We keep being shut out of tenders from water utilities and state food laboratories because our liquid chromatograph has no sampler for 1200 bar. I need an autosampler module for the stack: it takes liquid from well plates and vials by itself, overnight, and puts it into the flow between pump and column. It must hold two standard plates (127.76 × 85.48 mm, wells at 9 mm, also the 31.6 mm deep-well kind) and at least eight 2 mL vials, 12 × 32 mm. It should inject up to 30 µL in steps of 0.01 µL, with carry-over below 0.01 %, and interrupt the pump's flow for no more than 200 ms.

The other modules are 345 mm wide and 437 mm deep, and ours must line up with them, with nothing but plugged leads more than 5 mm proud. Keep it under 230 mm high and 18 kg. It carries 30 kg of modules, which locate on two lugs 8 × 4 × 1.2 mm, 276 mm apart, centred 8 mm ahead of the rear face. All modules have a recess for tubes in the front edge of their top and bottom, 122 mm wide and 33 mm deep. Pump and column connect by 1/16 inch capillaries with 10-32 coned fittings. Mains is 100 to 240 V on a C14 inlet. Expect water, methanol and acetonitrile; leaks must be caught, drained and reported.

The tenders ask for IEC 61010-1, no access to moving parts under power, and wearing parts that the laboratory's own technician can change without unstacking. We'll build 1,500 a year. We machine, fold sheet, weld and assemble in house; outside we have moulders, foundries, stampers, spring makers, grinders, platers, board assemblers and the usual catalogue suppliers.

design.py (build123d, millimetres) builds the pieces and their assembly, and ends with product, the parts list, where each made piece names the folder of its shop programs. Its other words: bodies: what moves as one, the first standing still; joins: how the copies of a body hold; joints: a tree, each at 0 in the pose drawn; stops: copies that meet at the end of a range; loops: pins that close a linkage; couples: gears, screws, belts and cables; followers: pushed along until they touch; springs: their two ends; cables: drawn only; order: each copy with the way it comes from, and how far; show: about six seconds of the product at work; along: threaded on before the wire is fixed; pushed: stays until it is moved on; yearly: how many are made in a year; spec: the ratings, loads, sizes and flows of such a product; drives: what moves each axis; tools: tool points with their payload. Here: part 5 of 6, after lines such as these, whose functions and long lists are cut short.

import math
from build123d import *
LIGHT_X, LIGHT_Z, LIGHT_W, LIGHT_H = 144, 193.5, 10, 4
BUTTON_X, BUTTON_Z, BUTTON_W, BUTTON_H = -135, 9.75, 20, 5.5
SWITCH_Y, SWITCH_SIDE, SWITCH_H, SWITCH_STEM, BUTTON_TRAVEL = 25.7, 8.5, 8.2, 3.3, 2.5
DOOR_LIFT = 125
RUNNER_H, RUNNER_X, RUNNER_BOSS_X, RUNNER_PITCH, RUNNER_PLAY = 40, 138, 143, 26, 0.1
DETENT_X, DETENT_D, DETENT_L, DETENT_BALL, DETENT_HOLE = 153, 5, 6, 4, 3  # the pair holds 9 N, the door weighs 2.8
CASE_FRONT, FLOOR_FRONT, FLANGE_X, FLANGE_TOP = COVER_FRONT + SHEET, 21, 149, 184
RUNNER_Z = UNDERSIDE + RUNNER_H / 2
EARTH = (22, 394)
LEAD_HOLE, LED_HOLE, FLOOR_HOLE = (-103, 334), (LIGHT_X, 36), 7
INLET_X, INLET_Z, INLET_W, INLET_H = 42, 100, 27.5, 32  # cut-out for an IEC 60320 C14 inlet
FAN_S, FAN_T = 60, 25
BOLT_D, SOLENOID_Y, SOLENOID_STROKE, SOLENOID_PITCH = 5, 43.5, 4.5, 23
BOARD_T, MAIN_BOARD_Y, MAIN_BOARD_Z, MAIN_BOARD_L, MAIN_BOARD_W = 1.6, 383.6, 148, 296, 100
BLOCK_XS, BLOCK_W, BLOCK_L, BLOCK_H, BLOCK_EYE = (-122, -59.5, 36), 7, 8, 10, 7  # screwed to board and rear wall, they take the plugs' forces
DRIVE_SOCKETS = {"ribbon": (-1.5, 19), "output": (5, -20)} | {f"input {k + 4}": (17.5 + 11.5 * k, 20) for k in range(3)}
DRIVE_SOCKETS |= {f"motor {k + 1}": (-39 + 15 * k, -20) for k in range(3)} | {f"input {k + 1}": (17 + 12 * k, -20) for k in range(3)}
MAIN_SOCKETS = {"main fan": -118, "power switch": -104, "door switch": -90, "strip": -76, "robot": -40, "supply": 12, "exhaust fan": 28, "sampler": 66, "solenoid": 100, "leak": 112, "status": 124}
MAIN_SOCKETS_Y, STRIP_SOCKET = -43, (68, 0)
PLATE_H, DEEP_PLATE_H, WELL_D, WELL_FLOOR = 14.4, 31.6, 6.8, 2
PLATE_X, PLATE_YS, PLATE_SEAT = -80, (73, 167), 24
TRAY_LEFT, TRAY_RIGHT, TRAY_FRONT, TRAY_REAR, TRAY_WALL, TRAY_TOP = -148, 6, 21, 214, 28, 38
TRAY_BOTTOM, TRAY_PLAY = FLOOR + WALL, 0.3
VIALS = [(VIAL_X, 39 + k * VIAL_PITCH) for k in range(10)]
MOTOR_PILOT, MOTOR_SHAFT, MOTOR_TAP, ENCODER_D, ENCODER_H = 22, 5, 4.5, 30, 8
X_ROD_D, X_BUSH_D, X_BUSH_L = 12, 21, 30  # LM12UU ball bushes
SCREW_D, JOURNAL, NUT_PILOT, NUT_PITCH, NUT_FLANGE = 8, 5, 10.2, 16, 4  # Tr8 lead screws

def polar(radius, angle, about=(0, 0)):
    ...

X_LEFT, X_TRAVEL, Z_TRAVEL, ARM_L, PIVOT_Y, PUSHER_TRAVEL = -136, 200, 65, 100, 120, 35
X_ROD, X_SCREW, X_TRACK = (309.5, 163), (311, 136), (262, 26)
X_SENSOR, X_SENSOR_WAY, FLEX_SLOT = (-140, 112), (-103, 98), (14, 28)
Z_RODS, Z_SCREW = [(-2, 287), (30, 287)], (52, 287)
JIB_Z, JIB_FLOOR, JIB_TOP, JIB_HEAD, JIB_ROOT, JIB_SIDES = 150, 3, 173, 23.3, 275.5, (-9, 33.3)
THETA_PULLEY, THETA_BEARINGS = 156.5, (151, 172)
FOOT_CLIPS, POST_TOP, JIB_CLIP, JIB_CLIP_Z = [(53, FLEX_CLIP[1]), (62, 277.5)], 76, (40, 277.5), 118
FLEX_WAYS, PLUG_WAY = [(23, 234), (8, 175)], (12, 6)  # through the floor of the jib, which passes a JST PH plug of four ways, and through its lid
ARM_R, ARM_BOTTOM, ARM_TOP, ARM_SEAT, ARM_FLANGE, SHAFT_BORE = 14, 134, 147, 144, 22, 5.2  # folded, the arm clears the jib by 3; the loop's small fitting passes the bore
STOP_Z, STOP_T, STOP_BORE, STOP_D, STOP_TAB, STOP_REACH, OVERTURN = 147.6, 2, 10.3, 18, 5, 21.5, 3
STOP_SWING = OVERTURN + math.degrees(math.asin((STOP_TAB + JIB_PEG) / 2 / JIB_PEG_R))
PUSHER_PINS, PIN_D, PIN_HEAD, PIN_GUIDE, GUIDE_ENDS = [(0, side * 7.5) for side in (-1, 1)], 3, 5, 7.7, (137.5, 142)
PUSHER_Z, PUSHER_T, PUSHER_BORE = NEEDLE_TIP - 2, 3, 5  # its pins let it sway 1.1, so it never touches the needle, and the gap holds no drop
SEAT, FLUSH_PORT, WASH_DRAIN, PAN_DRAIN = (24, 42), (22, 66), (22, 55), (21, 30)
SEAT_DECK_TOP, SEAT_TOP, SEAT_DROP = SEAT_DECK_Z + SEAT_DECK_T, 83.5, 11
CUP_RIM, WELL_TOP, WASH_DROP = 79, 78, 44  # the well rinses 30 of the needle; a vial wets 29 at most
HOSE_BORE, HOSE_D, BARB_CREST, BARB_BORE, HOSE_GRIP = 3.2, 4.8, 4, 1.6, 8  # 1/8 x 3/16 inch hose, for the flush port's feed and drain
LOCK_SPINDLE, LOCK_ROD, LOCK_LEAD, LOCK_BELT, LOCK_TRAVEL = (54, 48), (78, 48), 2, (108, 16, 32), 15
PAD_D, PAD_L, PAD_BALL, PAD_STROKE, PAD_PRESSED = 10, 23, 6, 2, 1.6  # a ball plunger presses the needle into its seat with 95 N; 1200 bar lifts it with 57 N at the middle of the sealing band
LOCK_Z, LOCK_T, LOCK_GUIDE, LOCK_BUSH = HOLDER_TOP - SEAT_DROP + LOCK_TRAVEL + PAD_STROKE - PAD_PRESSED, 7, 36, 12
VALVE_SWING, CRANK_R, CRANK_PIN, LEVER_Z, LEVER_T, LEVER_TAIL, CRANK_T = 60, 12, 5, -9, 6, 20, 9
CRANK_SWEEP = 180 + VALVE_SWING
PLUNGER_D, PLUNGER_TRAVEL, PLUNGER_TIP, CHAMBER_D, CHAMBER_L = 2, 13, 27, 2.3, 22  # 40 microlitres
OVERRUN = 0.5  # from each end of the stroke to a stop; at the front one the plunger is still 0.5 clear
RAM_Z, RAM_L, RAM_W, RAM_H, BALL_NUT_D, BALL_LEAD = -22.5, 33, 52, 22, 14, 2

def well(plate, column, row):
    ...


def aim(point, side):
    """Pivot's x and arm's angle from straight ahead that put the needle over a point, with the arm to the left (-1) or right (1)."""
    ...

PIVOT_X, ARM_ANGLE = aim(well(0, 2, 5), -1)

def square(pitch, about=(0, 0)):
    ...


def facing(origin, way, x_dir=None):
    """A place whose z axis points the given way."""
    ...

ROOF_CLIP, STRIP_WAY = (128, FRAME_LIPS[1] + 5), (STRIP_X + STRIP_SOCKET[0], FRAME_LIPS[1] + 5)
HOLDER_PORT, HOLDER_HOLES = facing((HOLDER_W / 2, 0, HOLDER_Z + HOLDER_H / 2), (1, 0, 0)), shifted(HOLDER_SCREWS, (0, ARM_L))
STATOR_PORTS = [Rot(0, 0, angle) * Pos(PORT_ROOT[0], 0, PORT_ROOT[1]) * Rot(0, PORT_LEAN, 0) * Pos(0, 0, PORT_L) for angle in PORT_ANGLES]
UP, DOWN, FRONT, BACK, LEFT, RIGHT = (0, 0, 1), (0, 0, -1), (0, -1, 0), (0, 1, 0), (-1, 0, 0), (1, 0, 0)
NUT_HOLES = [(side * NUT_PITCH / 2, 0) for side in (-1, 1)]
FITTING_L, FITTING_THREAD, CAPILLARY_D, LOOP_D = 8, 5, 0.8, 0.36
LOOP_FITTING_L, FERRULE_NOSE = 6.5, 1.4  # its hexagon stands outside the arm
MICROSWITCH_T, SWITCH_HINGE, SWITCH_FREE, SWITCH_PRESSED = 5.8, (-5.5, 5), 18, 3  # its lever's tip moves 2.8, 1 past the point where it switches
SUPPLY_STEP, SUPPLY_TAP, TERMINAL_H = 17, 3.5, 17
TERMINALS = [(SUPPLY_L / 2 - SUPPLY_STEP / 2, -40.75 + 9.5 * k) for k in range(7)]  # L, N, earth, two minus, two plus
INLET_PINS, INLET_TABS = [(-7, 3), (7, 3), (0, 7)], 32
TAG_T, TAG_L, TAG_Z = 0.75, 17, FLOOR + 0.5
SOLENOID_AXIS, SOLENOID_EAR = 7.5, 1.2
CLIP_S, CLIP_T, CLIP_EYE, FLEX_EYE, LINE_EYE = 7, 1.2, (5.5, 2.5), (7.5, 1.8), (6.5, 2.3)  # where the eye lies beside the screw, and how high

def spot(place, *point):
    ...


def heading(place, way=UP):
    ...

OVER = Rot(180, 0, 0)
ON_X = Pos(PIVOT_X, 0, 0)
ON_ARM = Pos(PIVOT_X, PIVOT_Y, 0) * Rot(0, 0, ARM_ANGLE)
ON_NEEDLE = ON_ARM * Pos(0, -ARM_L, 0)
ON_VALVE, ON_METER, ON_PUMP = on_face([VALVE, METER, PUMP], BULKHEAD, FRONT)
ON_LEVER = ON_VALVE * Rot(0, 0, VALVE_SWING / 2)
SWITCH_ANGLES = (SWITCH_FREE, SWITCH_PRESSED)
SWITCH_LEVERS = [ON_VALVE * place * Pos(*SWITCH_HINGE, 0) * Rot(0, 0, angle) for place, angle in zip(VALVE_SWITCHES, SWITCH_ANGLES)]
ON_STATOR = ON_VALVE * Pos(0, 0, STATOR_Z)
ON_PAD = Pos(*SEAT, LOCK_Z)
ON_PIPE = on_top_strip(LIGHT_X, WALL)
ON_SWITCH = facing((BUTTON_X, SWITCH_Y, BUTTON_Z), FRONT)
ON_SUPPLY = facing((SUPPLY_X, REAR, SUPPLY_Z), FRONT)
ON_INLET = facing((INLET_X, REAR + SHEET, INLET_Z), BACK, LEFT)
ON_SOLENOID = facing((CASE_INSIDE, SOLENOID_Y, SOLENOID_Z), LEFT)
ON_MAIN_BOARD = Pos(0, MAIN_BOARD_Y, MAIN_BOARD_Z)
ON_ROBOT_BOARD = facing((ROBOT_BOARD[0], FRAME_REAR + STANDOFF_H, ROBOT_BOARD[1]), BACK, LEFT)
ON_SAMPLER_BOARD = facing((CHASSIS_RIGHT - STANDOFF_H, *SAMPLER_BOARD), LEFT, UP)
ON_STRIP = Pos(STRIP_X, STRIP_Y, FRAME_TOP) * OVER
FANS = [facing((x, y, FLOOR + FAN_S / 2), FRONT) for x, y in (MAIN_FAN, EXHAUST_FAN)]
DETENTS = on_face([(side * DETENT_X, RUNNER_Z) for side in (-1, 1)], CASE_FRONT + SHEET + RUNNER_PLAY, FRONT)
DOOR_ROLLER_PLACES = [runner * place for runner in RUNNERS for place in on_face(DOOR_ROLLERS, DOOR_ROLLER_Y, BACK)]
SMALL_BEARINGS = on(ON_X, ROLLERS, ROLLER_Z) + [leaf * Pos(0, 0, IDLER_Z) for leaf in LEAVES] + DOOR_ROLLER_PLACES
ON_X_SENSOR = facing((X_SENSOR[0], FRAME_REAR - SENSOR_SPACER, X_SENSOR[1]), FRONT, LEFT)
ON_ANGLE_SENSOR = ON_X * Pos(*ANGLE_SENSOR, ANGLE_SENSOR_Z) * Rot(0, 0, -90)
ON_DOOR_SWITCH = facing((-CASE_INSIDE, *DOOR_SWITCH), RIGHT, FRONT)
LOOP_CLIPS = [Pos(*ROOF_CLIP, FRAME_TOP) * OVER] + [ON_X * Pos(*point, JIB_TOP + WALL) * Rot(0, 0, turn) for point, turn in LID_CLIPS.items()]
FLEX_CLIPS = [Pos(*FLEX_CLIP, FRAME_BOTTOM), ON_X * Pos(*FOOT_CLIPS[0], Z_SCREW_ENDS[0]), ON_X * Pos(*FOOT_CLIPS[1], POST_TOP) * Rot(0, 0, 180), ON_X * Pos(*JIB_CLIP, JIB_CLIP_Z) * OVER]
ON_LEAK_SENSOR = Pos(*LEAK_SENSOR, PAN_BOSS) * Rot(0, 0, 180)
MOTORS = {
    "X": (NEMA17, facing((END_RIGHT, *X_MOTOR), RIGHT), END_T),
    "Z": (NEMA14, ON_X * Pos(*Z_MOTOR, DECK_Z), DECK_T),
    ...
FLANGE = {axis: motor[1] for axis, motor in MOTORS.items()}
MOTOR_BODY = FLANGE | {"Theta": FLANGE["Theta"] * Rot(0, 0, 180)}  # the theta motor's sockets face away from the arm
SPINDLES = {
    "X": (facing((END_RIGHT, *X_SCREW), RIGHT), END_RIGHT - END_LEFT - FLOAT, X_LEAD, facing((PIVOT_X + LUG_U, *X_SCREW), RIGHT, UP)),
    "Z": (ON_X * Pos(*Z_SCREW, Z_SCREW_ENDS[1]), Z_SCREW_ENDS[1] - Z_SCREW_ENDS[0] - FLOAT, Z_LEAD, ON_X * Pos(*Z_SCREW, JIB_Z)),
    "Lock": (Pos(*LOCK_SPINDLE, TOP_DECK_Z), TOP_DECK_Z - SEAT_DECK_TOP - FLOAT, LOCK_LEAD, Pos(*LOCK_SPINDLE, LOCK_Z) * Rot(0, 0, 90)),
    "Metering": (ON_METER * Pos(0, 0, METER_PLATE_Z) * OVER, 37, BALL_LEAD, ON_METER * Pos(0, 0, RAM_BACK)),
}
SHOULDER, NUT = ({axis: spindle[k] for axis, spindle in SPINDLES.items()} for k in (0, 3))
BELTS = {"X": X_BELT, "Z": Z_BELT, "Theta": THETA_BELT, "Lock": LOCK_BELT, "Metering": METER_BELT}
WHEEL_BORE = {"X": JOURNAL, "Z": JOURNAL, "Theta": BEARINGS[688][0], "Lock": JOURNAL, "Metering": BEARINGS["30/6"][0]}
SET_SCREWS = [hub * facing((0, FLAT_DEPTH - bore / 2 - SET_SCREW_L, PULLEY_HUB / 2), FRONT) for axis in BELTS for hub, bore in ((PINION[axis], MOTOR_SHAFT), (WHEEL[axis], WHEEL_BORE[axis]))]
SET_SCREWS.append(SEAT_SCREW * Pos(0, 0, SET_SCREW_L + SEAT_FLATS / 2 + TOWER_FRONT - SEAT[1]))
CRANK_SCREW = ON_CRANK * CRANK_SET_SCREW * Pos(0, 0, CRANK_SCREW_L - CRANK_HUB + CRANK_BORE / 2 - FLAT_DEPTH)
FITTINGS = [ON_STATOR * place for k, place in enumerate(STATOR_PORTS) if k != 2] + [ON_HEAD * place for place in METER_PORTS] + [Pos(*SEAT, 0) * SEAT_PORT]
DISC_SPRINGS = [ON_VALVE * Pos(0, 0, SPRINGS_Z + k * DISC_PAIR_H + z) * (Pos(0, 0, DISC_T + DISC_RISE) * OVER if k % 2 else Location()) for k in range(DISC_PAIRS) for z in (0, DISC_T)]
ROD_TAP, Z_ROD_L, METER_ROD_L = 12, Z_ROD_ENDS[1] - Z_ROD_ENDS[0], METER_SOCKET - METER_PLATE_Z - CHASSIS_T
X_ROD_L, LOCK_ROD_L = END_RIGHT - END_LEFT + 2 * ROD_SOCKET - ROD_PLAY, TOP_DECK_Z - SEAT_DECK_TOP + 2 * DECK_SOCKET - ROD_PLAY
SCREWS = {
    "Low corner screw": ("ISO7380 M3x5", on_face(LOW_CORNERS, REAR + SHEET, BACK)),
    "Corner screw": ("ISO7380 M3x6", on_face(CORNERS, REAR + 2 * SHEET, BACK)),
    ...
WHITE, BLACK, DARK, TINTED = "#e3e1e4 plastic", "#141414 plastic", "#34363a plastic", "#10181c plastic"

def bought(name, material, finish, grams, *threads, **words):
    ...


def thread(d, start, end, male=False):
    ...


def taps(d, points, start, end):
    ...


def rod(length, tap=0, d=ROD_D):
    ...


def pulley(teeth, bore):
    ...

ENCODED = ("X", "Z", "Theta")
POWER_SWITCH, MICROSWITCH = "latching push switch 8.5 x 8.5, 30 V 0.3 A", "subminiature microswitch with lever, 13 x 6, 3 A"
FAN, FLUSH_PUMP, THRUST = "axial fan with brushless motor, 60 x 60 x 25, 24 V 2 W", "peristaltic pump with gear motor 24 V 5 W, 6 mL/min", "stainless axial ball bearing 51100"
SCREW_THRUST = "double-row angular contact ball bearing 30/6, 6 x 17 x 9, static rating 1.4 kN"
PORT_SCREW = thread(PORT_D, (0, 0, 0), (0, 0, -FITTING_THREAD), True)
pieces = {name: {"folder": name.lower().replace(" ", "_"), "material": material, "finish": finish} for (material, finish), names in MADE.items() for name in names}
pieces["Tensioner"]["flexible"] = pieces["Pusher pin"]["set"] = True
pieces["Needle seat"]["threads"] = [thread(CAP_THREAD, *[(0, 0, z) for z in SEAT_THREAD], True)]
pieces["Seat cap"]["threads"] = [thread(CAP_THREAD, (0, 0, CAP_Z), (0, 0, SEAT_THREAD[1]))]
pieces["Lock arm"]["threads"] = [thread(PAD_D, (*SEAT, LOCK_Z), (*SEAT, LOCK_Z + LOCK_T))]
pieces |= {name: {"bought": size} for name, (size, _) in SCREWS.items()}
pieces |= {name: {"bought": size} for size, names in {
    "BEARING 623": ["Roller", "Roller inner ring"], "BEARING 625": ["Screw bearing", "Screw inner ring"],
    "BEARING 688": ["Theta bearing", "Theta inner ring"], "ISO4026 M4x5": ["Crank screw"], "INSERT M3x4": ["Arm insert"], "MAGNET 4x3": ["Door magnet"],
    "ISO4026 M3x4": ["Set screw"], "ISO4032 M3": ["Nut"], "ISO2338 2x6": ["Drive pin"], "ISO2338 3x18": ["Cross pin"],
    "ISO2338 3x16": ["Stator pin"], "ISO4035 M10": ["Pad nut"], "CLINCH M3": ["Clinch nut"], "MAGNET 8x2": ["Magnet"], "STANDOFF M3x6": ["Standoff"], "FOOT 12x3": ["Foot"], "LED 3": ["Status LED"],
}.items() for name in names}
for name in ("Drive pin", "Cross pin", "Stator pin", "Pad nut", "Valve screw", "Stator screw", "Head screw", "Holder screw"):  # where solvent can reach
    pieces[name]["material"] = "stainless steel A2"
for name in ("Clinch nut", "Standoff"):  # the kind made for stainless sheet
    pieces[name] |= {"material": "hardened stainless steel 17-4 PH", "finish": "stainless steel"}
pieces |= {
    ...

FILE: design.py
    "Mains inlet": bought("IEC appliance inlet C14, 250 V 10 A, with 3.15 A slow fuse, snap-in, 1.2 mm panel", "pa6", BLACK, 17),
    "Earth tag": bought("insulated ring terminal M4", "tinned copper", "tin", 0.7),
    "Earth washer": bought("serrated lock washer M4, drawn flat", "spring steel", "zinc steel", 0.15),
    "Flex grommet": bought("oblong grommet for a 30 x 10 slot in a 1.5 mm panel", "rubber", "black rubber", 0.5),
    "Loop clip": bought("screw-down clamp for a capillary", "pa66", "white plastic", 0.15),
    "Flex clip": bought("screw-down clamp for flat cable, 7 x 2", "pa66", "white plastic", 0.2),
    "Line clip": bought("screw-down clamp for tubes, 5 x 3", "pa66", "white plastic", 0.25),
    "Board block": bought("board mounting block 7 x 8 x 10, two M3 threads at right angles", "brass", "tin", 4, *taps(3, [(0, 0)], 0, 4.5), thread(3, (0, BLOCK_L / 2, BLOCK_EYE), (0, -BLOCK_L / 2, BLOCK_EYE))),
    "Waste manifold": bought("drain manifold with a 6 mm socket, a 6 mm hose barb, and elbows for 3.2 mm hose and 1.6 mm tube", "pp", BLACK, 1.1),
    "Metering bearing": bought(SCREW_THRUST, "bearing steel", "ground steel", 7.5),
    "Metering inner ring": bought(SCREW_THRUST, "bearing steel", "ground steel", 2.5),
    "Bearing washer": bought("wide washer 3.2 x 9 x 0.8", "steel", "zinc steel", 0.35),
    "Grommet": bought("rubber grommet for a 12 mm hole, 12 x 8, 1.5 mm panel", "rubber", "black rubber", 0.91, flexible=True),
    "Frame grommet": bought("rubber grommet for a 16 mm hole, 16 x 12, 1.5 mm panel", "rubber", "black rubber", 1.38, flexible=True),
    "Fan": bought(FAN, "pbt", BLACK, 38),
    "Fan rotor": bought(FAN, "pbt", DARK, 26),
    "Leak sensor": bought("leak sensor, two NTC beads 10k in a holder, one of them self-heated", "pp", "white plastic", 1),
    "Tray sensor": bought("reflective optical sensor 3.3 V, end looking", "pc", BLACK, 1),
    "Door sensor": bought("reflective optical sensor 3.3 V, end looking", "pc", BLACK, 1),
    "Home sensor": bought("reflective optical sensor 3.3 V, top looking", "pc", BLACK, 1),
    "Plunger sensor": bought("reflective optical sensor 3.3 V, end looking", "pc", BLACK, 1),
    "Lock up sensor": bought("reflective optical sensor 3.3 V, end looking", "pc", BLACK, 1),
    "Lock down sensor": bought("reflective optical sensor 3.3 V, top looking", "pc", BLACK, 1),
    "Door switch": bought("reed switch, normally open, 100 V 0.5 A, end sensing", "pbt", BLACK, 1),
    "Angle sensor": bought("read head of an absolute magnetic ring encoder, 14 bit, 3.3 V", "pbt", BLACK, 1),
    "Angle ring": bought("magnetic code ring 20 x 39 x 1.5, absolute", "steel", "blackened steel", 8),
    "Pusher encoder": bought("reflective linear encoder 3.3 V, with a socket for a bare flat cable", "pc", DARK, 1),
    "Pusher scale": bought("reflective linear scale 3 x 1 x 52, 150 lines an inch", "stainless steel 301", "stainless steel", 1.2),
    "Well plate": bought("96 well microplate", "PP", "white plastic", 45, prop=True),
    "Deep well plate": bought("96 deep well plate", "PP", "white plastic", 85, prop=True),
    "Vial": bought("sample vial 2 mL, 12 x 32", "glass", "clear", 2.5, prop=True),
    "X rod": rod(X_ROD_L, d=X_ROD_D),
    "Z rod": rod(Z_ROD_L, ROD_TAP),
    "Lock rod": rod(LOCK_ROD_L),
    "Metering rod": rod(METER_ROD_L, ROD_TAP),
    "X bush": bought("linear ball bush 12 x 21 x 30, standard, 412 N", "bearing steel", "ground steel", 42),
    "Z bush": bought("linear ball bush 8 x 15 x 24, standard, 274 N", "bearing steel", "ground steel", 16),
    "Lock bush": bought("sintered bronze bush 8 x 12 x 12", "sintered bronze", "bronze", 5),
    "Valve bush": bought("wrapped bush 10 x 12 x 6, PTFE lined", "steel", "bronze", 1.5),
    "Roller spacer": bought("spacer sleeve 3.1 x 5 x 8", "brass", "brass", 0.8),
    "Idler spacer": bought("spacer sleeve 3.1 x 5 x 1.5", "brass", "brass", 0.15),
    "Metering spacer": bought("spacer sleeve 6.1 x 9 x 2", "steel", "steel", 0.55),
    "Sensor spacer": bought("spacer sleeve 3.2 x 6 x 13", "brass", "brass", 2.2),
    "Crank pin": bought("hardened dowel pin 5 m6 x 16, steel, ISO 8734", "hardened steel, 60 HRC", "ground steel", 2.47),
    "Valve shim": bought("shim ring 10 x 16 x 0.5", "stainless steel 301", "stainless steel", 0.5),
    "Isolation seal": {"bought": "ORING 20x2.5", "material": "rubber EPDM"},  # set in silicone grease, as mineral grease swells it
    "Seat seal": {"bought": "ORING 7.5x1.5", "material": "rubber EPDM"},
    "Shim": bought("shim ring 8 x 10 x 0.5", "steel", "steel", 0.1),
    "Wave washer": bought("wave spring washer for a 16 mm bearing, free height 1.3", "spring steel", "steel", 0.15, flexible=True),
    "Disc spring": bought("disc spring 20 x 10.2 x 1.1, free height 1.55, pressed to 1.25", "spring steel", "blackened steel", 2),  # dry, behind the isolation seal
    "Thrust bearing": bought(THRUST, "stainless steel 440C", "ground steel", 12.4),
    "Thrust washer": bought(THRUST, "stainless steel 440C", "ground steel", 7.6),
    "Valve switch": bought(MICROSWITCH, "pbt", BLACK, 0.5),
    "Switch lever": bought(MICROSWITCH, "stainless steel 301", "stainless steel", 0.1),
    "Ram stop": bought("spacer sleeve 8.1 x 11 x 11", "pa6", "white plastic", 0.6),
    "Front stop": bought("spacer sleeve 8.1 x 11 x 20", "pa6", "white plastic", 1),
    "Flush pump": bought(FLUSH_PUMP, "pom", DARK, 105),
    "Pump rotor": bought(FLUSH_PUMP, "pom", "white plastic", 5),
    "Plunger": bought("sapphire plunger 2 mm in a steel foot", "sapphire", "stainless steel", 4),
    "Plunger seal": bought("spring-energised plunger seal 2 x 5 x 3, 1200 bar", "PTFE", "yellow plastic", 0.1, flexible=True),
    "Fitting": bought("capillary fitting 10-32 UNF for a coned port, sealing at the tube's end, 1200 bar", "stainless steel 316", "stainless steel", 2, PORT_SCREW),
    "Port plug": bought("blanking plug 10-32 UNF, 1200 bar", "stainless steel 316", "stainless steel", 2, PORT_SCREW),
    "Loop fitting": bought("capillary fitting M3 with ferrule, for a coned port, 1200 bar", "stainless steel 316", "stainless steel", 0.7, thread(3, (0, 0, 0), (0, 0, -3), True)),
    "Motor pulley": pulley(16, MOTOR_SHAFT),
}
for axis, (size, _, _) in MOTORS.items():
    frame, torque, amps, grams = {(35, 34): (14, 0.18, 0.8, 165), (42.3, 34): (17, 0.26, 1.3, 215), (42.3, 76): (17, 0.44, 1.7, 560)}[size["side"], size["length"]]
    name = f"NEMA {frame} stepper motor, {size['length']} long, {torque} N m, 24 V {amps} A" + ", with 500 line optical encoder 3.3 V" * (axis in ENCODED) + ", with 3.71:1 planetary gear" * bool(size["gear"])
    pieces[f"{axis} motor"] = bought(name, "laminated steel", "black paint", grams, *taps(3, square(size["pitch"]), 0, -MOTOR_TAP))
    pieces[f"{axis} motor shaft"] = bought(name, "stainless steel 303", "ground steel", 18 if size["gear"] else 8)
    if axis in ENCODED:
        pieces[f"{axis} encoder"] = bought(name, "pc", DARK, 12)
for axis, teeth in BELTS.items():
    pieces[f"{axis} pulley"] = pulley(teeth[2], WHEEL_BORE[axis])
    pieces[f"{axis} belt"] = bought(f"timing belt GT2, 6 wide, endless, {teeth[0]} teeth", "rubber", "black rubber", round(0.016 * teeth[0], 1), flexible=True)
for axis, (_, length, lead, _) in SPINDLES.items():
    ball = axis == "Metering"
    name = f"{'ball screw 8' if ball else 'lead screw Tr8'} x {lead} with flanged nut, thread {length:g} long, ends machined"
    pieces[f"{axis} lead screw"] = bought(name, "stainless steel", "steel", round(0.33 * length + 4))
    pieces[f"{axis} nut"] = bought(name, "steel", "steel", 20) if ball else bought(name, "bronze", "bronze", 11, *taps(3, NUT_HOLES, 0, -NUT_FLANGE))


def each(name, *numbers):
    """Names of copies: those with the given numbers, all of a kind of screw, or the only one."""
    return [f"{name}-{number}" for number in numbers or range(1, len(SCREWS[name][1]) + 1 if name in SCREWS else 2)]


def every(*names):
    return [copy for name in names for copy in each(name)]


def motor_of(axis):
    return every(f"{axis} motor", f"{axis} motor screw", *[f"{axis} encoder"] * (axis in ENCODED))


NUMBER = {axis: k + 1 for k, axis in enumerate(BELTS)}


def wheel_of(axis):
    return each(f"{axis} pulley") + each("Set screw", 2 * NUMBER[axis])


bodies = {
    "cabinet": [],
    "door": every("Door frame", "Window", "Runner screw", "Door roller screw", "Door magnet") + each("Trim strip", 1, 2) + each("Door runner", 1, 2) + each("Detent", 1, 2) + each("Roller inner ring", 5, 6, 7, 8),
    "left ball": each("Detent ball", 1),
    "right ball": each("Detent ball", 2),
    "door lock": each("Solenoid plunger"),
    "button": every("Power button", "Switch stem"),
    "tray": every("Tray", "Well plate", "Deep well plate") + each("Magnet", 2) + each("Vial", *range(1, len(VIALS) + 1)),
    "main fan": each("Fan rotor", 1),
    "exhaust fan": each("Fan rotor", 2),
    "carriage": every("Carriage", "Carriage foot", "X nut", "X nut screw", "Deck rod screw", "Foot rod screw", "Roller screw", "Z belt", "Z idler screw", "Z tensioner screw", "Foot clip screw") + motor_of("Z")
    + each("X bush", 1, 2) + each("Z rod", 1, 2) + each("Screw bearing", 3, 4) + each("Roller inner ring", 1, 2, 3) + each("Roller spacer", 1, 2) + each("Nut", 1, 2, 3) + each("Idler spacer", 1) + each("Tensioner", 1)
    + each("Wave washer", 3) + each("Flex clip", 2, 3),
    "jib": every("Jib", "Jib lid", "Lid screw", "Z nut", "Z nut screw", "Wave washer", "Theta belt", "Theta idler screw", "Theta tensioner screw", "Angle sensor", "Angle sensor screw", "Jib clip screw") + motor_of("Theta")
    + each("Z bush", 1, 2, 3, 4) + each("Theta bearing", 1, 2) + each("Roller inner ring", 4) + each("Nut", 4) + each("Idler spacer", 2) + each("Tensioner", 2) + each("Loop clip", 2, 3) + each("Flex clip", 4),
    "arm": every("Arm", "Theta shaft", "Arm screw", "Needle carrier", "Carrier screw", "Needle holder", "Holder screw", "Needle", "Loop fitting", "Pusher encoder", "Angle ring") + wheel_of("Theta")
    + each("Theta inner ring", 1, 2) + each("Shim", 1, 2) + each("Arm insert", 1, 2, 3, 4),
    "stop ring": each("Stop ring"),
    "pusher": every("Pusher", "Pusher scale") + each("Pusher pin", 1, 2) + each("Pusher spring", 1, 2),
    "lock arm": every("Lock arm", "Lock nut", "Lock nut screw", "Lock pad", "Pad nut") + each("Lock bush", 1, 2),
    "pad ball": each("Pad ball"),
    "ram": every("Ram", "Metering nut", "Ball nut screw"),
    "plunger": each("Plunger"),
    "valve rotor": every("Valve shaft", "Thrust washer", "Valve shim", "Rotor seal", "Valve lever", "Cross pin") + each("Drive pin", 1, 2, 3),
    "crank": every("Valve motor shaft", "Valve crank", "Crank pin", "Crank screw"),
    "bypass switch": each("Switch lever", 1),
    "mainpass switch": each("Switch lever", 2),
    "pump rotor": each("Pump rotor"),
    "X screw": each("X lead screw") + wheel_of("X") + each("Screw inner ring", 1, 2),
    "Z screw": each("Z lead screw") + wheel_of("Z") + each("Screw inner ring", 3, 4),
    "Lock screw": each("Lock lead screw") + wheel_of("Lock") + each("Screw inner ring", 5, 6),
    "Metering screw": every("Metering lead screw", "Metering inner ring", "Metering spacer") + wheel_of("Metering"),
}
WHEELS = {"front roller": "carriage", "rear roller": "carriage", "Z idler": "carriage", "Theta idler": "jib"} | {f"door roller {k + 1}": "door" for k in range(len(DOOR_ROLLER_PLACES))}
bodies |= {name: each("Roller", k + 1) for k, name in enumerate(WHEELS)}
bodies |= {f"{axis} rotor": each(f"{axis} motor shaft") + each("Motor pulley", k) + each("Set screw", 2 * k - 1) for axis, k in NUMBER.items()}


def joined(kind, host, *copies):
    return [[copy, host if host[-1].isdigit() else f"{host}-1", kind] for copy in copies]


joins = [
    *joined("glue", "Door frame", "Window-1", *each("Trim strip", 1, 2)),
    *joined("glue", "Top cover", "Nameplate-1", "Light pipe-1"),
    *joined("glue", "Base", *each("Foot", 1, 2, 3, 4)),
    *joined("glue", "Needle carrier", "Pusher encoder-1"),
    *joined("glue", "Light pipe", "Status LED-1"),
    *joined("glue", "Tray base", "Magnet-1"),
    *joined("glue", "Tray", "Magnet-2"),
    *joined("glue", "Theta pulley", "Angle ring-1"),
    *joined("press", "Arm", *each("Arm insert", 1, 2, 3, 4)),
    *joined("press", "Pusher", "Pusher scale-1"),
    *joined("press", "Drip pan", "Waste manifold-1"),
    *joined("snap", "Leak plane", "Funnel-1"),
    *joined("glue", "Base", "Power switch-1"),
    *joined("press", "Switch stem", "Power button-1"),
    *joined("press", "Door runner-1", "Detent-1", "Door magnet-1"),
    *joined("press", "Door runner-2", "Detent-2"),
    *joined("snap", "Case", "Mains inlet-1", "Grommet-1"),
    *joined("snap", "Robot frame", "Frame grommet-1", "Flex grommet-1"),
    *joined("snap", "Top plate", "Grommet-2"),
    *joined("press", "Lower foam", "Fan-1", "Fan-2"),  # the foam grips the fans
    *joined("rests", "Tray", "Well plate-1", "Deep well plate-1", *each("Vial", *range(1, len(VIALS) + 1))),
    *joined("press", "Robot frame", *each("Standoff", 1, 2, 3, 4)),
    *joined("press", "Sampler chassis", *each("Standoff", 5, 6, 7, 8), *each("Clinch nut", 1, 2, 3, 4)),
    *joined("press", "Tower", *each("Clinch nut", 5, 6, 7, 8)),
    *joined("press", "Right end plate", "Screw bearing-2"),
    *joined("glue", "Carriage", "X bush-1", "X bush-2", "Screw bearing-4"),
    *joined("glue", "Jib", *each("Z bush", 1, 2, 3, 4)),
    *joined("press", "Jib", "Theta bearing-1"),
    *joined("press", "Theta shaft", *each("Theta inner ring", 1, 2)),
    *joined("weld", "Needle holder", "Needle-1"),  # a laser weld, without arc or filler
    *joined("stake", "Pusher", *each("Pusher pin", 1, 2)),
    *joined("press", "Seat deck", "Wash cup-1"),
    *joined("press", "Needle seat", "Seat insert-1"),
    *joined("press", "Top deck", "Screw bearing-6"),
    *joined("press", "Lock arm", *each("Lock bush", 1, 2)),
    *joined("press", "Valve body", "Valve bush-1", *each("Stator pin", 1, 2)),
    *joined("press", "Valve shaft", "Cross pin-1", *each("Drive pin", 1, 2, 3)),
    *joined("press", "Valve crank", "Crank pin-1"),
    *joined("press", "Metering plate", "Metering bearing-1"),
    *[[f"{stop}-{k}", f"Metering rod-{k}", "glue"] for stop in ("Ram stop", "Front stop") for k in (1, 2)],
    *joined("press", "Metering head", "Plunger seal-1"),
    *joined("press", "X lead screw", *each("Screw inner ring", 1, 2)),
    *joined("press", "Z lead screw", *each("Screw inner ring", 3, 4)),
    *joined("press", "Lock lead screw", *each("Screw inner ring", 5, 6)),
]


def joint(name, kind, carrier, moves, place, span=None, **words):
    return {"name": name, "type": kind, "on": carrier, "moves": moves, "at": spot(place, 0, 0, 0), "axis": heading(place), **({"range": span} if span else {}), **words}


def over(point):
    x, angle = aim(point, 1)
    return {"x": x - PIVOT_X, "theta": angle - ARM_ANGLE}


def dip(surface, depth):
    """The pusher meets a surface and gives way while the needle goes on."""
    touch = surface - PUSHER_Z
    return [{"z": touch, "pusher": 0}, {"z": -depth, "pusher": depth + touch}]


IN_WELL, IN_PORT, IN_SEAT = dip(PLATE_SEAT + PLATE_H, Z_TRAVEL), dip(CUP_RIM, WASH_DROP), dip(SEAT_TOP, SEAT_DROP)
CARRIER = {"X": "cabinet", "Z": "carriage", "Theta": "jib", "Lock": "cabinet", "Metering": "cabinet"}
SLIDE = {"X": "x", "Z": "z", "Lock": "lock", "Metering": "metering"}
END_SWITCHES = ("bypass switch", "mainpass switch")
FOLDED, FULL_TURN_X = 180 - ARM_ANGLE, -45
THETA_ENDS = [FOLDED - 360 - OVERTURN, FOLDED + OVERTURN]
joints = [
    joint("x", "slide", "cabinet", "carriage", facing((PIVOT_X, *X_ROD), RIGHT), [X_LEFT - PIVOT_X, X_LEFT + X_TRAVEL - PIVOT_X], after={"theta": FOLDED}),
    joint("z", "slide", "carriage", "jib", ON_X * Pos(*Z_RODS[1], JIB_Z), [-Z_TRAVEL, 0], after={"pusher": PUSHER_TRAVEL}),
    joint("theta", "hinge", "jib", "arm", ON_ARM * Pos(0, 0, THETA_BEARINGS[0]), THETA_ENDS, after={"x": FULL_TURN_X - PIVOT_X}),
    joint("stop ring", "hinge", "arm", "stop ring", ON_ARM * Pos(0, 0, STOP_Z), [-STOP_SWING, STOP_SWING]),
    joint("pusher", "slide", "arm", "pusher", ON_NEEDLE * Pos(*PUSHER_PINS[0], GUIDE_ENDS[0]), [0, PUSHER_TRAVEL]),
    joint("lock", "slide", "cabinet", "lock arm", Pos(*LOCK_ROD, LOCK_Z), [-LOCK_TRAVEL, 0], after=over(SEAT) | IN_SEAT[1]),
    joint("pad", "slide", "lock arm", "pad ball", ON_PAD, [0, PAD_STROKE]),
    joint("metering", "slide", "cabinet", "ram", ON_METER * Pos(0, 0, RAM_Z) * OVER, [-OVERRUN, PLUNGER_TRAVEL + OVERRUN]),
    joint("plunger", "slide", "cabinet", "plunger", ON_METER * OVER, [-OVERRUN, PLUNGER_TRAVEL + OVERRUN]),
    joint("valve crank", "hinge", "cabinet", "crank", FLANGE["Valve"], [-CRANK_SWEEP, 0]),
    joint("valve", "hinge", "cabinet", "valve rotor", ON_VALVE, [-VALVE_SWING, 0]),
    *[joint(name, "hinge", "cabinet", name, place, [-angle, SWITCH_FREE - angle]) for name, place, angle in zip(END_SWITCHES, SWITCH_LEVERS, SWITCH_ANGLES)],
    joint("pump", "hinge", "cabinet", "pump rotor", ON_PUMP),
    joint("door", "slide", "cabinet", "door", Pos(DETENT_X, CASE_FRONT, RUNNER_Z), [0, DOOR_LIFT], holds_by=["Detent ball-2", "Case-1"]),
    joint("left detent", "slide", "door", "left ball", DETENTS[0], [-0.9, 0.1]),
    joint("right detent", "slide", "door", "right ball", DETENTS[1], [-0.9, 0.1]),
    joint("door lock", "slide", "cabinet", "door lock", ON_SOLENOID * facing((0, 0, SOLENOID_AXIS), LEFT), [0, SOLENOID_STROKE]),
    joint("button", "slide", "cabinet", "button", ON_SWITCH * Pos(0, 0, SWITCH_H), [-BUTTON_TRAVEL, 0]),
    joint("tray", "slide", "cabinet", "tray", facing((PLATE_X, TRAY_REAR, TRAY_BOTTOM), FRONT), [0, TRAY_REAR - TRAY_FRONT], comes_out=True, lifts_off=True, after={"door": DOOR_LIFT}),
    *[joint(name, "hinge", "cabinet", name, place) for name, place in zip(("main fan", "exhaust fan"), FANS)],
    *[joint(name, "hinge", carrier, name, place) for (name, carrier), place in zip(WHEELS.items(), SMALL_BEARINGS)],
    *[joint(f"{axis} screw", "hinge", CARRIER[axis], f"{axis} screw", SHOULDER[axis]) for axis in SPINDLES],
    *[joint(f"{axis} rotor", "hinge", CARRIER[axis], f"{axis} rotor", FLANGE[axis]) for axis in BELTS],
]
couples = [
    *[{"follows": f"{axis} screw", "drive": SLIDE[axis], "ratio": -360 / SPINDLES[axis][2], "between": every(f"{axis} lead screw", f"{axis} nut"), "unit": True} for axis in SPINDLES],
    *[{"follows": f"{axis} rotor", "drive": f"{axis} screw" if axis in SPINDLES else "theta", "between": [f"Motor pulley-{k}", f"{axis} pulley-1"], "belt": f"{axis} belt-1"} for axis, k in NUMBER.items()],
    *[{"follows": f"{axis} idler", "drive": f"{axis} rotor", "between": [f"Roller-{k}", f"Motor pulley-{NUMBER[axis]}"], "belt": f"{axis} belt-1", "crossed": True} for axis, k in (("Z", 3), ("Theta", 4))],
    *[{"follows": name, "drive": "x", "between": [f"Roller-{k}", "X rod-2"], "friction": True} for name, k in (("front roller", 1), ("rear roller", 2))],
]


def drive(name, by, rated, peak, speed):
    return {"joint": name, "by": every(f"{by} motor", f"{by} motor shaft") if isinstance(by, str) else by, "rated": rated, "peak": peak, "speed": speed, "brake": False}


# Rated figures take half of a stepper's holding torque, through its gear, belt and screw.
# The valve's lever gets at least three times the crank's torque, 2.1 N m; the rotor needs 1.7 N m at a friction of 0.35, and the O-ring 0.3.
# It switches in 150 ms; its motor then runs at 990 rpm, where a winding of 2.8 mH on 24 V still gives half the holding torque.
# The arm's angle is read absolutely at power-up; within 3 degrees of the fold, a slow move of 7 against its stop tells which end of its turn it is at.
# Z rises until it meets the carriage, the arm turns away from the nearest wall and folds, and X runs to its sensor.
# The plunger finds home by its sensor and the valve by its switches. The lock needs 130 N with the friction of its bushes, and has a sensor at each end:
# the robot moves only while the upper one answers, and the valve goes to main pass only while the lower one does.
drives = [
    drive("x", "X", 50, 100, 100),
    drive("z", "Z", 45, 90, 60),
    drive("theta", "Theta", 0.33, 0.67, 180),
    drive("lock", "Lock", 190, 380, 10),
    drive("metering", "Metering", 600, 1200, 5),
    drive("valve crank", "Valve", 0.7, 1.4, 1600),
    drive("pump", every("Flush pump", "Pump rotor"), 0.05, 0.1, 600),
    drive("door lock", every("Door solenoid", "Solenoid plunger"), 0.5, 2, 200),
    drive("main fan", ["Fan-1", "Fan rotor-1"], 0.002, 0.004, 27000),
    drive("exhaust fan", ["Fan-2", "Fan rotor-2"], 0.002, 0.004, 27000),
]


# ---- Order of assembly
def put(copies, way=None, travel=40):
    copies = [copies] if isinstance(copies, str) else copies
    step = {"put": [copy if copy[-1].isdigit() or copy[0] == "@" else f"{copy}-1" for copy in copies]}
    return step | ({"from": list(way), "travel": travel} if way else {})


def screw_in(*names):
    """One step for each way from which screws come."""
    steps = {}
    for name in names:
        size, places = SCREWS[name]
        for copy, place in zip(each(name), places):
            way = tuple(round(part, 6) for part in heading(place))
            steps.setdefault((name, way), put([], way, float(size.split("x")[1]) + 2))["put"].append(copy)
    return list(steps.values())


def through_door(name):
    """Screws in the side walls come in at the front."""
    return [{"put": [copy], "path": [[20 * part for part in heading(place)], [0, 0, -15], [0, -place.position.Y - 20, 0]]} for copy, place in zip(each(name), SCREWS[name][1])]


def group(name, way, travel, *steps):
    """What is built aside, and then put in."""
    return [{"group": name, "steps": list(steps)}, put(f"@{name}", way, travel)]


def bearing(name, number, way):
    return put([f"{name} bearing-{number}", f"{name} inner ring-{number}"], way, 12)


def set_screw(number):
    return put(f"Set screw-{number}", heading(SET_SCREWS[number - 1]), 9)


def motor_in(axis):
    return [put(every(f"{axis} motor", f"{axis} motor shaft", *[f"{axis} encoder"] * (axis in ENCODED)), heading(FLANGE[axis], DOWN), 26), *screw_in(f"{axis} motor screw")]


def belt_on(axis, *wheel):
    """The motor is drawn back in its slots and tightened once the belt is on."""
    k, way = NUMBER[axis], heading(FLANGE[axis])
    wheel = wheel or [put(f"{axis} pulley", way, 25)]
    return [*motor_in(axis), put(f"Motor pulley-{k}", way, 25), *wheel, set_screw(2 * k - 1), set_screw(2 * k), {"put": each(f"{axis} belt"), "in_place": "wound"}]


def tensioner_in(axis, k):
    idler = [put(f"Tensioner-{k}"), put(f"Idler spacer-{k}", UP, 5), put([f"Roller-{k + 2}", f"Roller inner ring-{k + 2}"], UP, 8), *screw_in(f"{axis} idler screw"), put(f"Nut-{k + 2}", DOWN, 8)]
    return [*group(f"{axis} tensioner", UP, 30, *idler), *screw_in(f"{axis} tensioner screw")]


def fittings(*numbers):
    return [put(f"Fitting-{number}", heading(FITTINGS[number - 1]), 12) for number in numbers]


arm_steps = [
    put("Arm"), put(each("Arm insert", 1, 2), DOWN, 6), put(each("Arm insert", 3, 4), UP, 14), put("Theta shaft", UP, 10), *screw_in("Arm screw"), put("Stop ring", UP, 35),
    *group("carrier", DOWN, 60, put("Needle carrier"), put("Pusher encoder", UP, 12), put(each("Pusher pin", 1, 2), UP, 60), put(each("Pusher spring", 1, 2), DOWN, 50), put("Pusher", DOWN, 8), put("Pusher scale", UP, 60)),
    *screw_in("Carrier screw"),
    *group("needle", UP, 60, put("Needle holder"), put("Needle", DOWN, 5), put("Loop fitting", heading(ON_NEEDLE * HOLDER_PORT), 12)), *screw_in("Holder screw"),
]
jib_steps = [
    put("Jib"), put(each("Z bush", 3, 4), UP, 55), put(each("Z bush", 1, 2), UP, 30), put("Z nut", DOWN, 10), *screw_in("Z nut screw"),
    put("Flex clip-4", DOWN, 5), *screw_in("Jib clip screw"), put("Angle sensor", UP, 25), *screw_in("Angle sensor screw"),
    bearing("Theta", 1, UP), *group("arm", DOWN, 40, *arm_steps), put("Shim-1", UP, 25),
    *belt_on("Theta", *group("theta wheel", UP, 25, put("Theta pulley"), put("Angle ring", DOWN, 8))), *tensioner_in("Theta", 2),
    put("Shim-2", UP, 10), bearing("Theta", 2, UP), put("Wave washer", UP, 5), put("Jib lid", UP, 15), put(each("Loop clip", 2, 3), UP, 5), *screw_in("Lid screw"),
]
foot_steps = [
    put("Carriage foot"), put("Wave washer-3", UP, 8), bearing("Screw", 3, UP), put(each("Flex clip", 2, 3), UP, 5), *screw_in("Foot clip screw"), put(each("Roller spacer", 1, 2), DOWN, 5),
    *[put([f"Roller-{k}", f"Roller inner ring-{k}"], DOWN, 5) for k in (1, 2)], *screw_in("Roller screw"), put(each("Nut", 1, 2), UP, 8),
]
carriage_steps = [
    put("Carriage"), put("X bush-1", LEFT, 35), put("X bush-2", RIGHT, 35), put("X nut", LEFT, 30), *screw_in("X nut screw"),
    bearing("Screw", 4, DOWN), put(each("Z rod", 1, 2), DOWN, 130), *screw_in("Deck rod screw"), put("Z lead screw", DOWN, 150),
    *belt_on("Z"), *tensioner_in("Z", 1),
    *group("jib", DOWN, 150, *jib_steps), *group("foot", DOWN, 15, *foot_steps), *screw_in("Foot rod screw"),
]
frame_steps = [
    put("Robot frame"), put(["Frame grommet", "Flex grommet"], FRONT, 6), put(each("Standoff", 1, 2, 3, 4), FRONT, 10),
    put("Sensor spacer", FRONT, 5), put("Home sensor-1", FRONT, 10), *screw_in("X sensor screw"),
    put("Flex clip-1", UP, 5), put("Loop clip-1", DOWN, 5), *screw_in("Frame clip screw"),
]
robot_steps = [
    put("Left end plate"), put("Wave washer-2", RIGHT, 8), bearing("Screw", 1, RIGHT), put([*each("X rod", 1, 2), "X lead screw"], RIGHT, 10),
    *group("carriage", RIGHT, 330, *carriage_steps), *group("right end", RIGHT, 30, put("Right end plate"), bearing("Screw", 2, LEFT)),
    *group("frame", BACK, 150, *frame_steps), *screw_in("End screw"), *belt_on("X"), put("Drive board-1", BACK, 10), *screw_in("Robot board screw"),
    put("Light strip", RIGHT, 300), *screw_in("Strip screw"),
]
valve_steps = [
    put("Valve body"), put("Valve bush", BACK, 10), put(each("Stator pin", 1, 2), FRONT, 6), *[put(f"Disc spring-{k + 1}", FRONT, 25) for k in range(len(DISC_SPRINGS))], put(["Thrust bearing", "Thrust washer"], FRONT, 20),
    put("Valve shim", FRONT, 20), put("Valve shaft", FRONT, 40), put(each("Drive pin", 1, 2, 3), FRONT, 8), put("Bearing ring", FRONT, 15), *group("stator ring", FRONT, 15, put("Stator ring"), put("Isolation seal", BACK, 5)),
    put("Rotor seal", FRONT, 8), put("Stator head", FRONT, 8), *screw_in("Stator screw"), *fittings(1, 2, 3, 4, 5), put("Port plug", heading(ON_STATOR * STATOR_PORTS[2]), 12),
]
metering_steps = [
    put("Metering plate"), bearing("Metering", 1, FRONT), put(each("Bearing washer", 1, 2), FRONT, 4), *screw_in("Bearing screw"),
    put("Sensor spacer-2", FRONT, 5), put("Plunger sensor", FRONT, 8), *screw_in("Plunger sensor screw"),
    put(each("Metering rod", 1, 2), FRONT, 8), *screw_in("Metering rod screw"), put(each("Ram stop", 1, 2), FRONT, 85), put("Metering lead screw", FRONT, 30), put("Metering spacer", BACK, 22),
    *group("ram", FRONT, 65, put("Ram"), put("Metering nut", BACK, 15), *screw_in("Ball nut screw")), put(each("Front stop", 1, 2), FRONT, 25), *belt_on("Metering"),
]

tower_steps = [
    put("Seat deck"), put("Wash cup", UP, 40), *group("seat", UP, 25, put("Needle seat"), put("Seat seal", UP, 12), put("Seat insert", UP, 6), put("Seat cap", UP, 8)), set_screw(len(SET_SCREWS)), *fittings(8),
    put("Wave washer-4", UP, 8), bearing("Screw", 5, UP), put(["Lock rod", "Lock lead screw"], UP, 10),
    *group("lock arm", UP, 65, put("Lock arm"), put("Lock bush-1", DOWN, 15), put("Lock bush-2", UP, 15), put("Lock nut", DOWN, 10), *screw_in("Lock nut screw"),
           put(["Lock pad", "Pad ball"], UP, 12), put("Pad nut", UP, 20)),
    *group("top deck", UP, 30, put("Top deck"), bearing("Screw", 6, DOWN), put("Lock up sensor", DOWN, 8), *screw_in("Lock up screw")),
    *group("tower sheet", FRONT, 40, put("Tower"), put(each("Clinch nut", 5, 6, 7), BACK, 4), put("Clinch nut-8", FRONT, 4), put("Lock down sensor", BACK, 8), put("Line clip", FRONT, 8),
           *screw_in("Lock down screw", "Line clip screw")), *screw_in("Tower screw"),
    *belt_on("Lock"), put("Side door", FRONT, 10), *screw_in("Side door screw"),
]
sampler_steps = [
    put("Sampler chassis"), put(each("Standoff", 5, 6, 7, 8), RIGHT, 10), put(each("Clinch nut", 1, 2), DOWN, 4), put(each("Clinch nut", 3, 4), BACK, 4),
    *group("valve", FRONT, 20, *valve_steps), *screw_in("Valve screw"),
    put("Valve lever", BACK, 10), put("Cross pin", heading(ON_LEVER, BACK), 20),
    put(["Valve switch-1", "Switch lever-1"], BACK, 10), put(["Valve switch-2", "Switch lever-2"], BACK, 10), *screw_in("Switch screw"),
    *group("valve drive", BACK, 20, put("Valve bracket"), *motor_in("Valve"), put("Valve crank", FRONT, 12), put("Crank screw", heading(CRANK_SCREW), 9), put("Crank pin", FRONT, 12)), *screw_in("Bracket screw"),
    put(["Flush pump", "Pump rotor"], FRONT, 45), *screw_in("Pump screw"), {"group": "metering drive", "steps": metering_steps}, {"put": ["@metering drive"], "path": [[0, 20, 0], [-8, 0, 0], [0, 0, 120]]},
    *screw_in("Metering plate screw"), put("Plunger", FRONT, 30), put("Plunger spring", FRONT, 50),
    *group("metering head", FRONT, 40, put("Metering head"), put("Plunger seal", BACK, 10), put("Plunger guide", BACK, 8), *fittings(6, 7)), *screw_in("Head screw"),
    *group("tower", UP, 40, *tower_steps), *screw_in("Seat deck screw"), put("Drive board-2", LEFT, 10), *screw_in("Sampler board screw"),
]
top_steps = [
    put("Top cover"), put("Nameplate", FRONT, 5), *group("status light", BACK, 6, put("Light pipe"), put("Status LED", heading(ON_PIPE, DOWN), 8)),
    put("Top plate", DOWN, 10), put("Grommet-2", DOWN, 8), put("Leak plane", DOWN, 10), *screw_in("Top screw"), put("Funnel", UP, 30),
]
door_steps = [
    put("Door frame"), put("Window", FRONT, 15), put(each("Trim strip", 1, 2), FRONT, 15),
    *[step for k in (1, 2) for step in group(f"runner {k}", BACK, 10, put(f"Door runner-{k}"), put([f"Detent-{k}", f"Detent ball-{k}"], FRONT, 8))], *screw_in("Runner screw"),
    put("Door magnet", BACK, 5), *[put([f"Roller-{k}", f"Roller inner ring-{k}"], BACK, 6) for k in (5, 6, 7, 8)], *screw_in("Door roller screw"),
]
order = [
    put("Case"), put("Grommet-1", UP, 5), *screw_in("Low corner screw"),
    put("Left cover", LEFT, 15), put("Right cover", RIGHT, 15), put("Side grip", RIGHT, 15), *screw_in("Side screw"),
    put("Power supply", FRONT, 20), *screw_in("Supply screw"), put("Mains inlet", BACK, 35), put("Earth washer", UP, 10), put("Earth tag", UP, 10), *screw_in("Earth screw"),
    put(["Drip pan", "Tray base"], UP, 20), put(["Leak sensor", "Door sensor", "Magnet-1", *each("Tray sensor", 1, 2)], UP, 10),
    *screw_in("Pan screw", "Leak sensor screw", "Door sensor screw", "Tray base screw", "Tray sensor screw"),
    put("Door switch", RIGHT, 10), put(["Door solenoid", "Solenoid plunger"], LEFT, 20), *screw_in("Door switch screw"),
    *[{"put": [copy], "path": [[-20, 0, 0], [0, 0, 180]]} for copy in each("Solenoid screw")],
    *group("sampling unit", UP, 180, *sampler_steps), *screw_in("Chassis screw"), *group("robot", UP, 180, *robot_steps), *screw_in("Frame screw"),
    *[put([f"Fan-{k}", f"Fan rotor-{k}"], UP, 180) for k in (1, 2)], put("Lower foam", UP, 180),
    {"group": "board", "steps": [put("Main board"), put(each("Board block", 1, 2, 3), UP, 5), *screw_in("Block screw")]}, {"put": ["@board"], "path": [[0, -8, 0], [0, 0, 45]]},
    *screw_in("Panel screw"), put("Upper foam", UP, 45),
    *group("tray", FRONT, 220, put("Tray"), put("Magnet-2", UP, 12), put(["Well plate", "Deep well plate", *each("Vial", *range(1, len(VIALS) + 1))], UP, 20)),
    *group("top", UP, 45, *top_steps), *screw_in("Corner screw"), *through_door("Ear screw"), put("Waste manifold", DOWN, 15),
    {"group": "door", "steps": door_steps}, {"put": ["@door"], "path": [[0, 0, -RUNNER_H - 2], [0, -30, 0]]},
    *group("base", DOWN, 20, put("Base"), put(each("Foot", 1, 2, 3, 4), DOWN, 5), *group("switch", UP, 15, put(["Power switch", "Switch stem"]), put("Power button", FRONT, 5))), *screw_in("Base screw"),
]


# ---- One injection: draw from a well, rinse the needle, seat it and switch the loop into the flow
show = [{"move": move, "seconds": seconds} for move, seconds in (
    ({"door": DOOR_LIFT}, 0.6), ({"valve crank": -CRANK_SWEEP, "z": -20}, 0.5), (over(well(0, 11, 6)), 0.9),
    (IN_WELL[0], 0.4), (IN_WELL[1], 0.2), ({"metering": PLUNGER_TRAVEL}, 0.5), (IN_WELL[0], 0.2), ({"z": 0}, 0.5),
    (over(FLUSH_PORT), 0.5), (IN_PORT[0], 0.15), (IN_PORT[1], 0.25), ({"pump": 360}, 0.4), (IN_PORT[0], 0.25), ({"z": -3}, 0.15),
    (over(SEAT), 0.4), (IN_SEAT[0], 0.15), (IN_SEAT[1], 0.1), ({"lock": -LOCK_TRAVEL}, 0.4), ({"valve crank": 0, "metering": 0}, 0.5),
)]


# ---- Leads and tubes
def cable(diameter, finish, *runs):
    """Each run is a body and the corners that it holds; every corner is rounded."""
    corners = [(body, Vector(*point)) for body, *points in runs for point in points]
    legs = [end - start for (_, start), (_, end) in zip(corners, corners[1:])]
    through = [[*corners[0], legs[0]]]
    for (body, corner), before, after in zip(corners[1:], legs, legs[1:]):
        reach = min(max(4 * diameter, 4), 0.49 * before.length, 0.49 * after.length)
        through += [[body, corner - before.normalized() * reach, before], [body, corner + after.normalized() * reach, after]]
    through.append([*corners[-1], legs[-1]])
    return {"d": diameter, "finish": finish, "through": [[body, list(point), list(way.normalized())] for body, point, way in through]}


def fixed(diameter, finish, *points):
    return cable(diameter, finish, ("cabinet", *points))


def hose(finish, *ways):
    """A hose in easy bends from barb to barb, given by points and its heading at each."""
    return {"d": HOSE_D, "finish": finish, "through": [["cabinet", list(point), list(way)] for point, way in ways]}


def pair(finish, *points):
    return [fixed(1, colour, *[Vector(*point) + Vector(step, step, step) for point in points]) for colour, step in ((finish, 0.4), (WIRE, -0.4))]


def out_of(place, point, rise=11):
    return [spot(place, *point), spot(place, *point[:2], point[2] + rise)]


def robot_socket(name):
    return out_of(ON_ROBOT_BOARD, (*DRIVE_SOCKETS[name], BOARD_T))


def sampler_socket(name, rise=14):
    return out_of(ON_SAMPLER_BOARD, (*DRIVE_SOCKETS[name], BOARD_T), rise)


def main_socket(name, rise=16):
    return out_of(ON_MAIN_BOARD, (MAIN_SOCKETS[name], MAIN_SOCKETS_Y, BOARD_T), rise)[::-1]


def motor_socket(axis, encoder=False):
    size, place = MOTORS[axis][0], MOTOR_BODY[axis]
    z = -size["length"] + (-ENCODER_H / 2 if encoder else size["cap"] / 2)
    return [spot(place, 0, -size["side"] / 2 - y, z) for y in (11, -2 * encoder)]


def terminal(number):
    return [spot(ON_SUPPLY, TERMINALS[number][0] + x, TERMINALS[number][1], TERMINAL_H + 2) for x in (19, 3.3)]


def mouth(number, rise=6):
    return out_of(FITTINGS[number - 1], (0, 0, FITTING_L), rise)


def carried(lane, *points):
    """Corners on carriage or jib, for one of six flat cables that lie side by side."""
    return [spot(ON_X, x + lane - 2.5, y + lane - 2.5, z) for x, y, z in points]


def through_clip(number, lane, way=1):
    place = FLEX_CLIPS[number - 1]
    across = (lane - 2.5) * heading(place, BACK)[1]
    return [spot(place, way * side * (CLIP_S / 2 + 1), FLEX_EYE[0] + across, FLEX_EYE[1]) for side in (-1, 1)]


def flex(socket, lane, *runs):
    """From the frame's slot through a clamp, round a loop that rolls on the frame's floor as the carriage runs, and through both clamps on the carriage's foot."""
    start, x, z = robot_socket(socket), FLEX_SLOT[0] + lane - 2.5, FLEX_SLOT[1]
    low, high = through_clip(1, lane, -1), through_clip(2, lane)
    frame = ("cabinet", *start, (x, start[1][1], z + 30), (x, start[1][1], z), (x, low[0][1], z), (x - 6, *low[0][1:]), *low, (-76, *low[0][1:]))
    foot = ("carriage", (-50, *high[0][1:]), *high, (PIVOT_X + 67.5 + lane / 2, *high[0][1:]), (PIVOT_X + 67.5 + lane / 2, *through_clip(3, lane)[0][1:]), *through_clip(3, lane))
    return cable(0.5, "#b8651b plastic", frame, foot, *runs)


def to_jib(lane, *points):
    """A bow from the foot's clamp to the jib's takes up the Z travel, outside the arm's sweep."""
    low, high = through_clip(3, lane)[1][2], through_clip(4, lane)[0][2]
    return ("carriage", *carried(lane, (51, 270, low), (48, 246, low))), ("jib", *carried(lane, (48, 246, high), (47, 270, high)), *through_clip(4, lane, -1), *points)


def into_jib(lane):
    """Forward beside the theta motor, and up through the jib's floor."""
    x, y, z = FLEX_WAYS[0][0] + 1, FLEX_WAYS[0][1] + 1.5, JIB_CLIP_Z - FLEX_EYE[1]
    return [spot(ON_X, *point) for point in ((31 + lane / 5, 266, z), (31 + lane / 5, y, z), (x + 2 * lane - 9, y, z + 8), (x + 2 * lane - 9, y, JIB_Z + 4.5), (10 + lane, 222, JIB_Z + 4.5))]


def sample_loop():
    """Hard-drawn 316 capillary, 0.36 x 0.23, which holds about 90 microlitres; 1200 bar gives it 290 MPa of hoop stress.
    A free helix of 1 m between the clamps on roof and lid follows X and Z with 290 MPa at most; a coil on the lid winds with the arm, at 210 MPa."""
    radius, helix_turns, (helix_y, helix_z), coil_turns = 14, 11, (203, 170), 6
    roof, head, lid = ([spot(place, way * side * CLIP_S / 2, *CLIP_EYE) for side in (1, -1)] for place, way in zip(LOOP_CLIPS, (1, 1, -1)))
    supply = fixed(LOOP_D, STEEL, *mouth(6), (140, 56, 150), (140, 70, 184), (140, 205, 184), (140, *roof[0][1:]), *roof)
    steps, start, end = 6 * helix_turns + 1, roof[1][0] - 4, lid[0][0] + 4
    helix = [["cabinet" if 2 * k < steps else "jib", [start + (end - start) * k / steps, *polar(radius, 60 * (k + 1), (helix_y, helix_z))], [(end - start) / steps, *polar(radius * math.pi / 3, 60 * k + 150)]] for k in range(steps + 1)]
    along_lid = cable(LOOP_D, STEEL, ("jib", *lid, (head[0][0], *lid[0][1:]), *head))
    coil = [["jib", spot(ON_X, *polar(radius, -90 * k, (0, PIVOT_Y)), JIB_TOP + 3.2 + 0.15 * k), [*polar(1, -90 * k - 90), 0]] for k in range(4 * coil_turns + 1)]
    shaft = ("jib", *[spot(ON_X, x, PIVOT_Y + y, z) for x, y, z in ((10, -8, 181), (0.9, 0, 183.5), (0.9, 0, 150))])
    inside, under = ARM_BOTTOM + 3, ARM_BOTTOM - 3
    tail = ("arm", spot(ON_ARM, 0.9, 0, inside), spot(ON_ARM, 5, -45, inside), spot(ON_ARM, 8, -56, under), spot(ON_NEEDLE, 22, 30, under), *out_of(ON_NEEDLE * HOLDER_PORT, (0, 0, LOOP_FITTING_L), 4.5)[::-1])
    return supply | {"through": supply["through"] + helix + along_lid["through"] + coil + cable(LOOP_D, STEEL, shaft, tail)["through"]}


def past_frame(socket, lane):
    """Along the right wall, above the X belt, to the main board."""
    x, z = 146 + 3 * lane, 170 + 2 * lane
    return [(x, 270, z), (x, 328, z), (MAIN_SOCKETS[socket], 330, z), *main_socket(socket, z - MAIN_BOARD_Z - 4)]


GREY, RED, WIRE, STEEL, TUBE = "grey plastic", "red plastic", "black rubber", "stainless steel", "white plastic"
INLET_ENDS = [out_of(ON_INLET, (*pin, -INLET_TABS), -11) for pin in INLET_PINS]
# Rails: mains 100 to 240 V, fused at 3.15 A in the inlet, feeds the supply; its 24 V, 6.5 A feeds the main board through a 6.3 A fuse.
# There the front button switches the 24 V drive rail. Branch fuses: robot 3 A, sampler 3 A, fans, solenoid, leak sensor and strip 0.75 A, and 1 A for the step-down converter to 5 V; a regulator gives 3.3 V, 0.3 A.
# The branches of robot and sampler have a transistor each, which the door's reed switch turns on: with the door open, or the switch's lead broken, neither has power.
# The controller sends the valve to bypass before the door's bolt draws, and moves nothing until the door sensor answers again and the bolt is back.
# Each ribbon takes its branch and a serial line to a drive board with its own 5 V, 0.5 A and 3.3 V, three 2 A stepper drivers, one switched output fused at 0.5 A and six inputs at 3.3 V.
# Robot board: motors 1 to 3 are X (1.3 A), Z and theta (0.8 A); inputs 1 to 3 their encoders, 4 the pusher's encoder, 5 X home, 6 the arm's angle.
# Sampler board: motors 1 to 3 are valve (1.7 A), metering (1.3 A) and lock (0.8 A); input 1 is plunger home, 2 both valve switches, 3 the door sensor, 4 and 5 the tray sensors, 6 both lock sensors; the output runs the flush pump.
# Main board: both fans, the door's solenoid and switch, the leak sensor, the light strip and the status light. No axis has a brake, and there is no stop button but the front button.
# The capillaries from the pump (first fitting) and to the column (fifth), the flush pump's tube to its bottle and the hose from the waste manifold's barb to the waste can belong to the stack.
# Those from above come down through the leak plane's comb and the clip on the tower.
cables = [
    fixed(2, "brown plastic", *INLET_ENDS[0], (INLET_ENDS[0][1][0], 392, 27), *terminal(0)),
    fixed(2, "blue plastic", *INLET_ENDS[1], (INLET_ENDS[1][1][0], 392, 37), *terminal(1)),
    fixed(2, "green-yellow plastic", *INLET_ENDS[2], (58, 390, 90), (58, EARTH[1], TAG_Z + 2.2), (EARTH[0] + TAG_L, EARTH[1], TAG_Z + 2.2)),
    fixed(2, "green-yellow plastic", *INLET_ENDS[2], (INLET_X, 392, 46), *terminal(2)),
    *[fixed(1.8, colour, *terminal(k)[::-1], (x, 392, 100), (x, 392, 146), (x, 328, 146), (x - 8, 328, 166), *main_socket("supply")) for colour, k, x in ((RED, 5, 20), (WIRE, 3, 24))],
    *pair(GREY, *robot_socket("ribbon"), (-40, 341, 134), (-40, 328, 140), (-40, 328, 166), *main_socket("robot")),
    *pair(GREY, *sampler_socket("ribbon", 10), (139, 230, 166), (146, 236, 170), *past_frame("sampler", 0)),
    *pair(RED, spot(FANS[0], -24, -20, FAN_T), (-84, 343, 26), (-109, 343, 26), (-109, 343, 128), (-102, 328, 140), (-102, 328, 166), *main_socket("main fan")),
    *pair(RED, spot(FANS[1], -24, -20, FAN_T), (92, 328.5, 26), (89, 328.5, 60), (89, 328.5, 163), (45, 328.5, 166), *main_socket("exhaust fan")),
    *pair(RED, spot(ON_SWITCH, 0, 2.5, -3.5), (BUTTON_X, 42, 12), (-123, 45, 9), (-123, 56, 9), (-128, 70, 9), (-128, 300, 9), (*LEAD_HOLE, 9), (*LEAD_HOLE, 40), (-109, 330, 60), (-109, 330, 128), (-107, 328, 140), (-107, 328, 163), *main_socket("power switch", 13)),
    *pair(RED, spot(ON_PIPE, 1.25, 0, -12), (*LED_HOLE, LIGHT_Z), (*LED_HOLE, 178), (155, 60, 176), *past_frame("status", 3)),
    *pair(RED, spot(ON_SOLENOID, 9, -5.7, SOLENOID_AXIS), (156, SOLENOID_Y + 9, 72), (156, SOLENOID_Y + 9, 174), (152, 72, 174), *past_frame("solenoid", 2)),
    *pair(RED, spot(ON_LEAK_SENSOR, -3.5, 0, 2.5), (116, 50, 22), (126, 52, 25), (153.5, 64, 26), (153.5, 130, 26), (148, 144, 25), (148, 226, 25), (149, 256, 24), (149, 256, 172), *past_frame("leak", 1)),
    *pair(RED, *robot_socket("motor 1"), (20, 341, 74), (88, 341, 74), *motor_socket("X")),
    *pair(GREY, *robot_socket("input 1"), (-45, 343, 69), (86, 343, 69), *motor_socket("X", True)),
    *pair(GREY, *robot_socket("input 5"), (X_SENSOR_WAY[0], 341, X_SENSOR_WAY[1]), (X_SENSOR_WAY[0], 315, X_SENSOR_WAY[1]), (-124, 308, 112), spot(ON_X_SENSOR, -3.5, 0, 2.5)),
    *pair(GREY, spot(ON_STRIP, *STRIP_SOCKET, BOARD_T + 1.2), (*STRIP_WAY, 179), (*STRIP_WAY, 184.65), (STRIP_WAY[0], 328, 184.65), (-76, 329, 180), *main_socket("strip")),
    *pair(RED, spot(ON_DOOR_SWITCH, -3.5, 0, 2.5), (-157, 58, RUNNER_Z), (-157, 58, 182), (-143, 64, 184.65), (-143, 328, 184.65), (-90, 329, 176), *main_socket("door switch")),
    flex("motor 2", 0, ("carriage", *carried(0, (57, 266, 78), (62, 229, 84)), *motor_socket("Z"))),
    flex("input 2", 1, ("carriage", *carried(1, (57, 266, 78), (58, 229, 84)), *motor_socket("Z", True))),
    flex("motor 3", 4, *to_jib(4, spot(ON_X, 28, 275.5, 116), spot(ON_X, 21, 277.5, 116), *motor_socket("Theta"))),
    flex("input 3", 5, *to_jib(5, spot(ON_X, 28, 275.5, 113), spot(ON_X, 21, 277.5, 112), *motor_socket("Theta", True))),
    *[flex("input 6", 2 + core, *to_jib(2 + core, *into_jib(4 + core), spot(ON_ANGLE_SENSOR, -15, core, 1), spot(ON_ANGLE_SENSOR, -3.5, core, 2))) for core in (0, 0.5)],
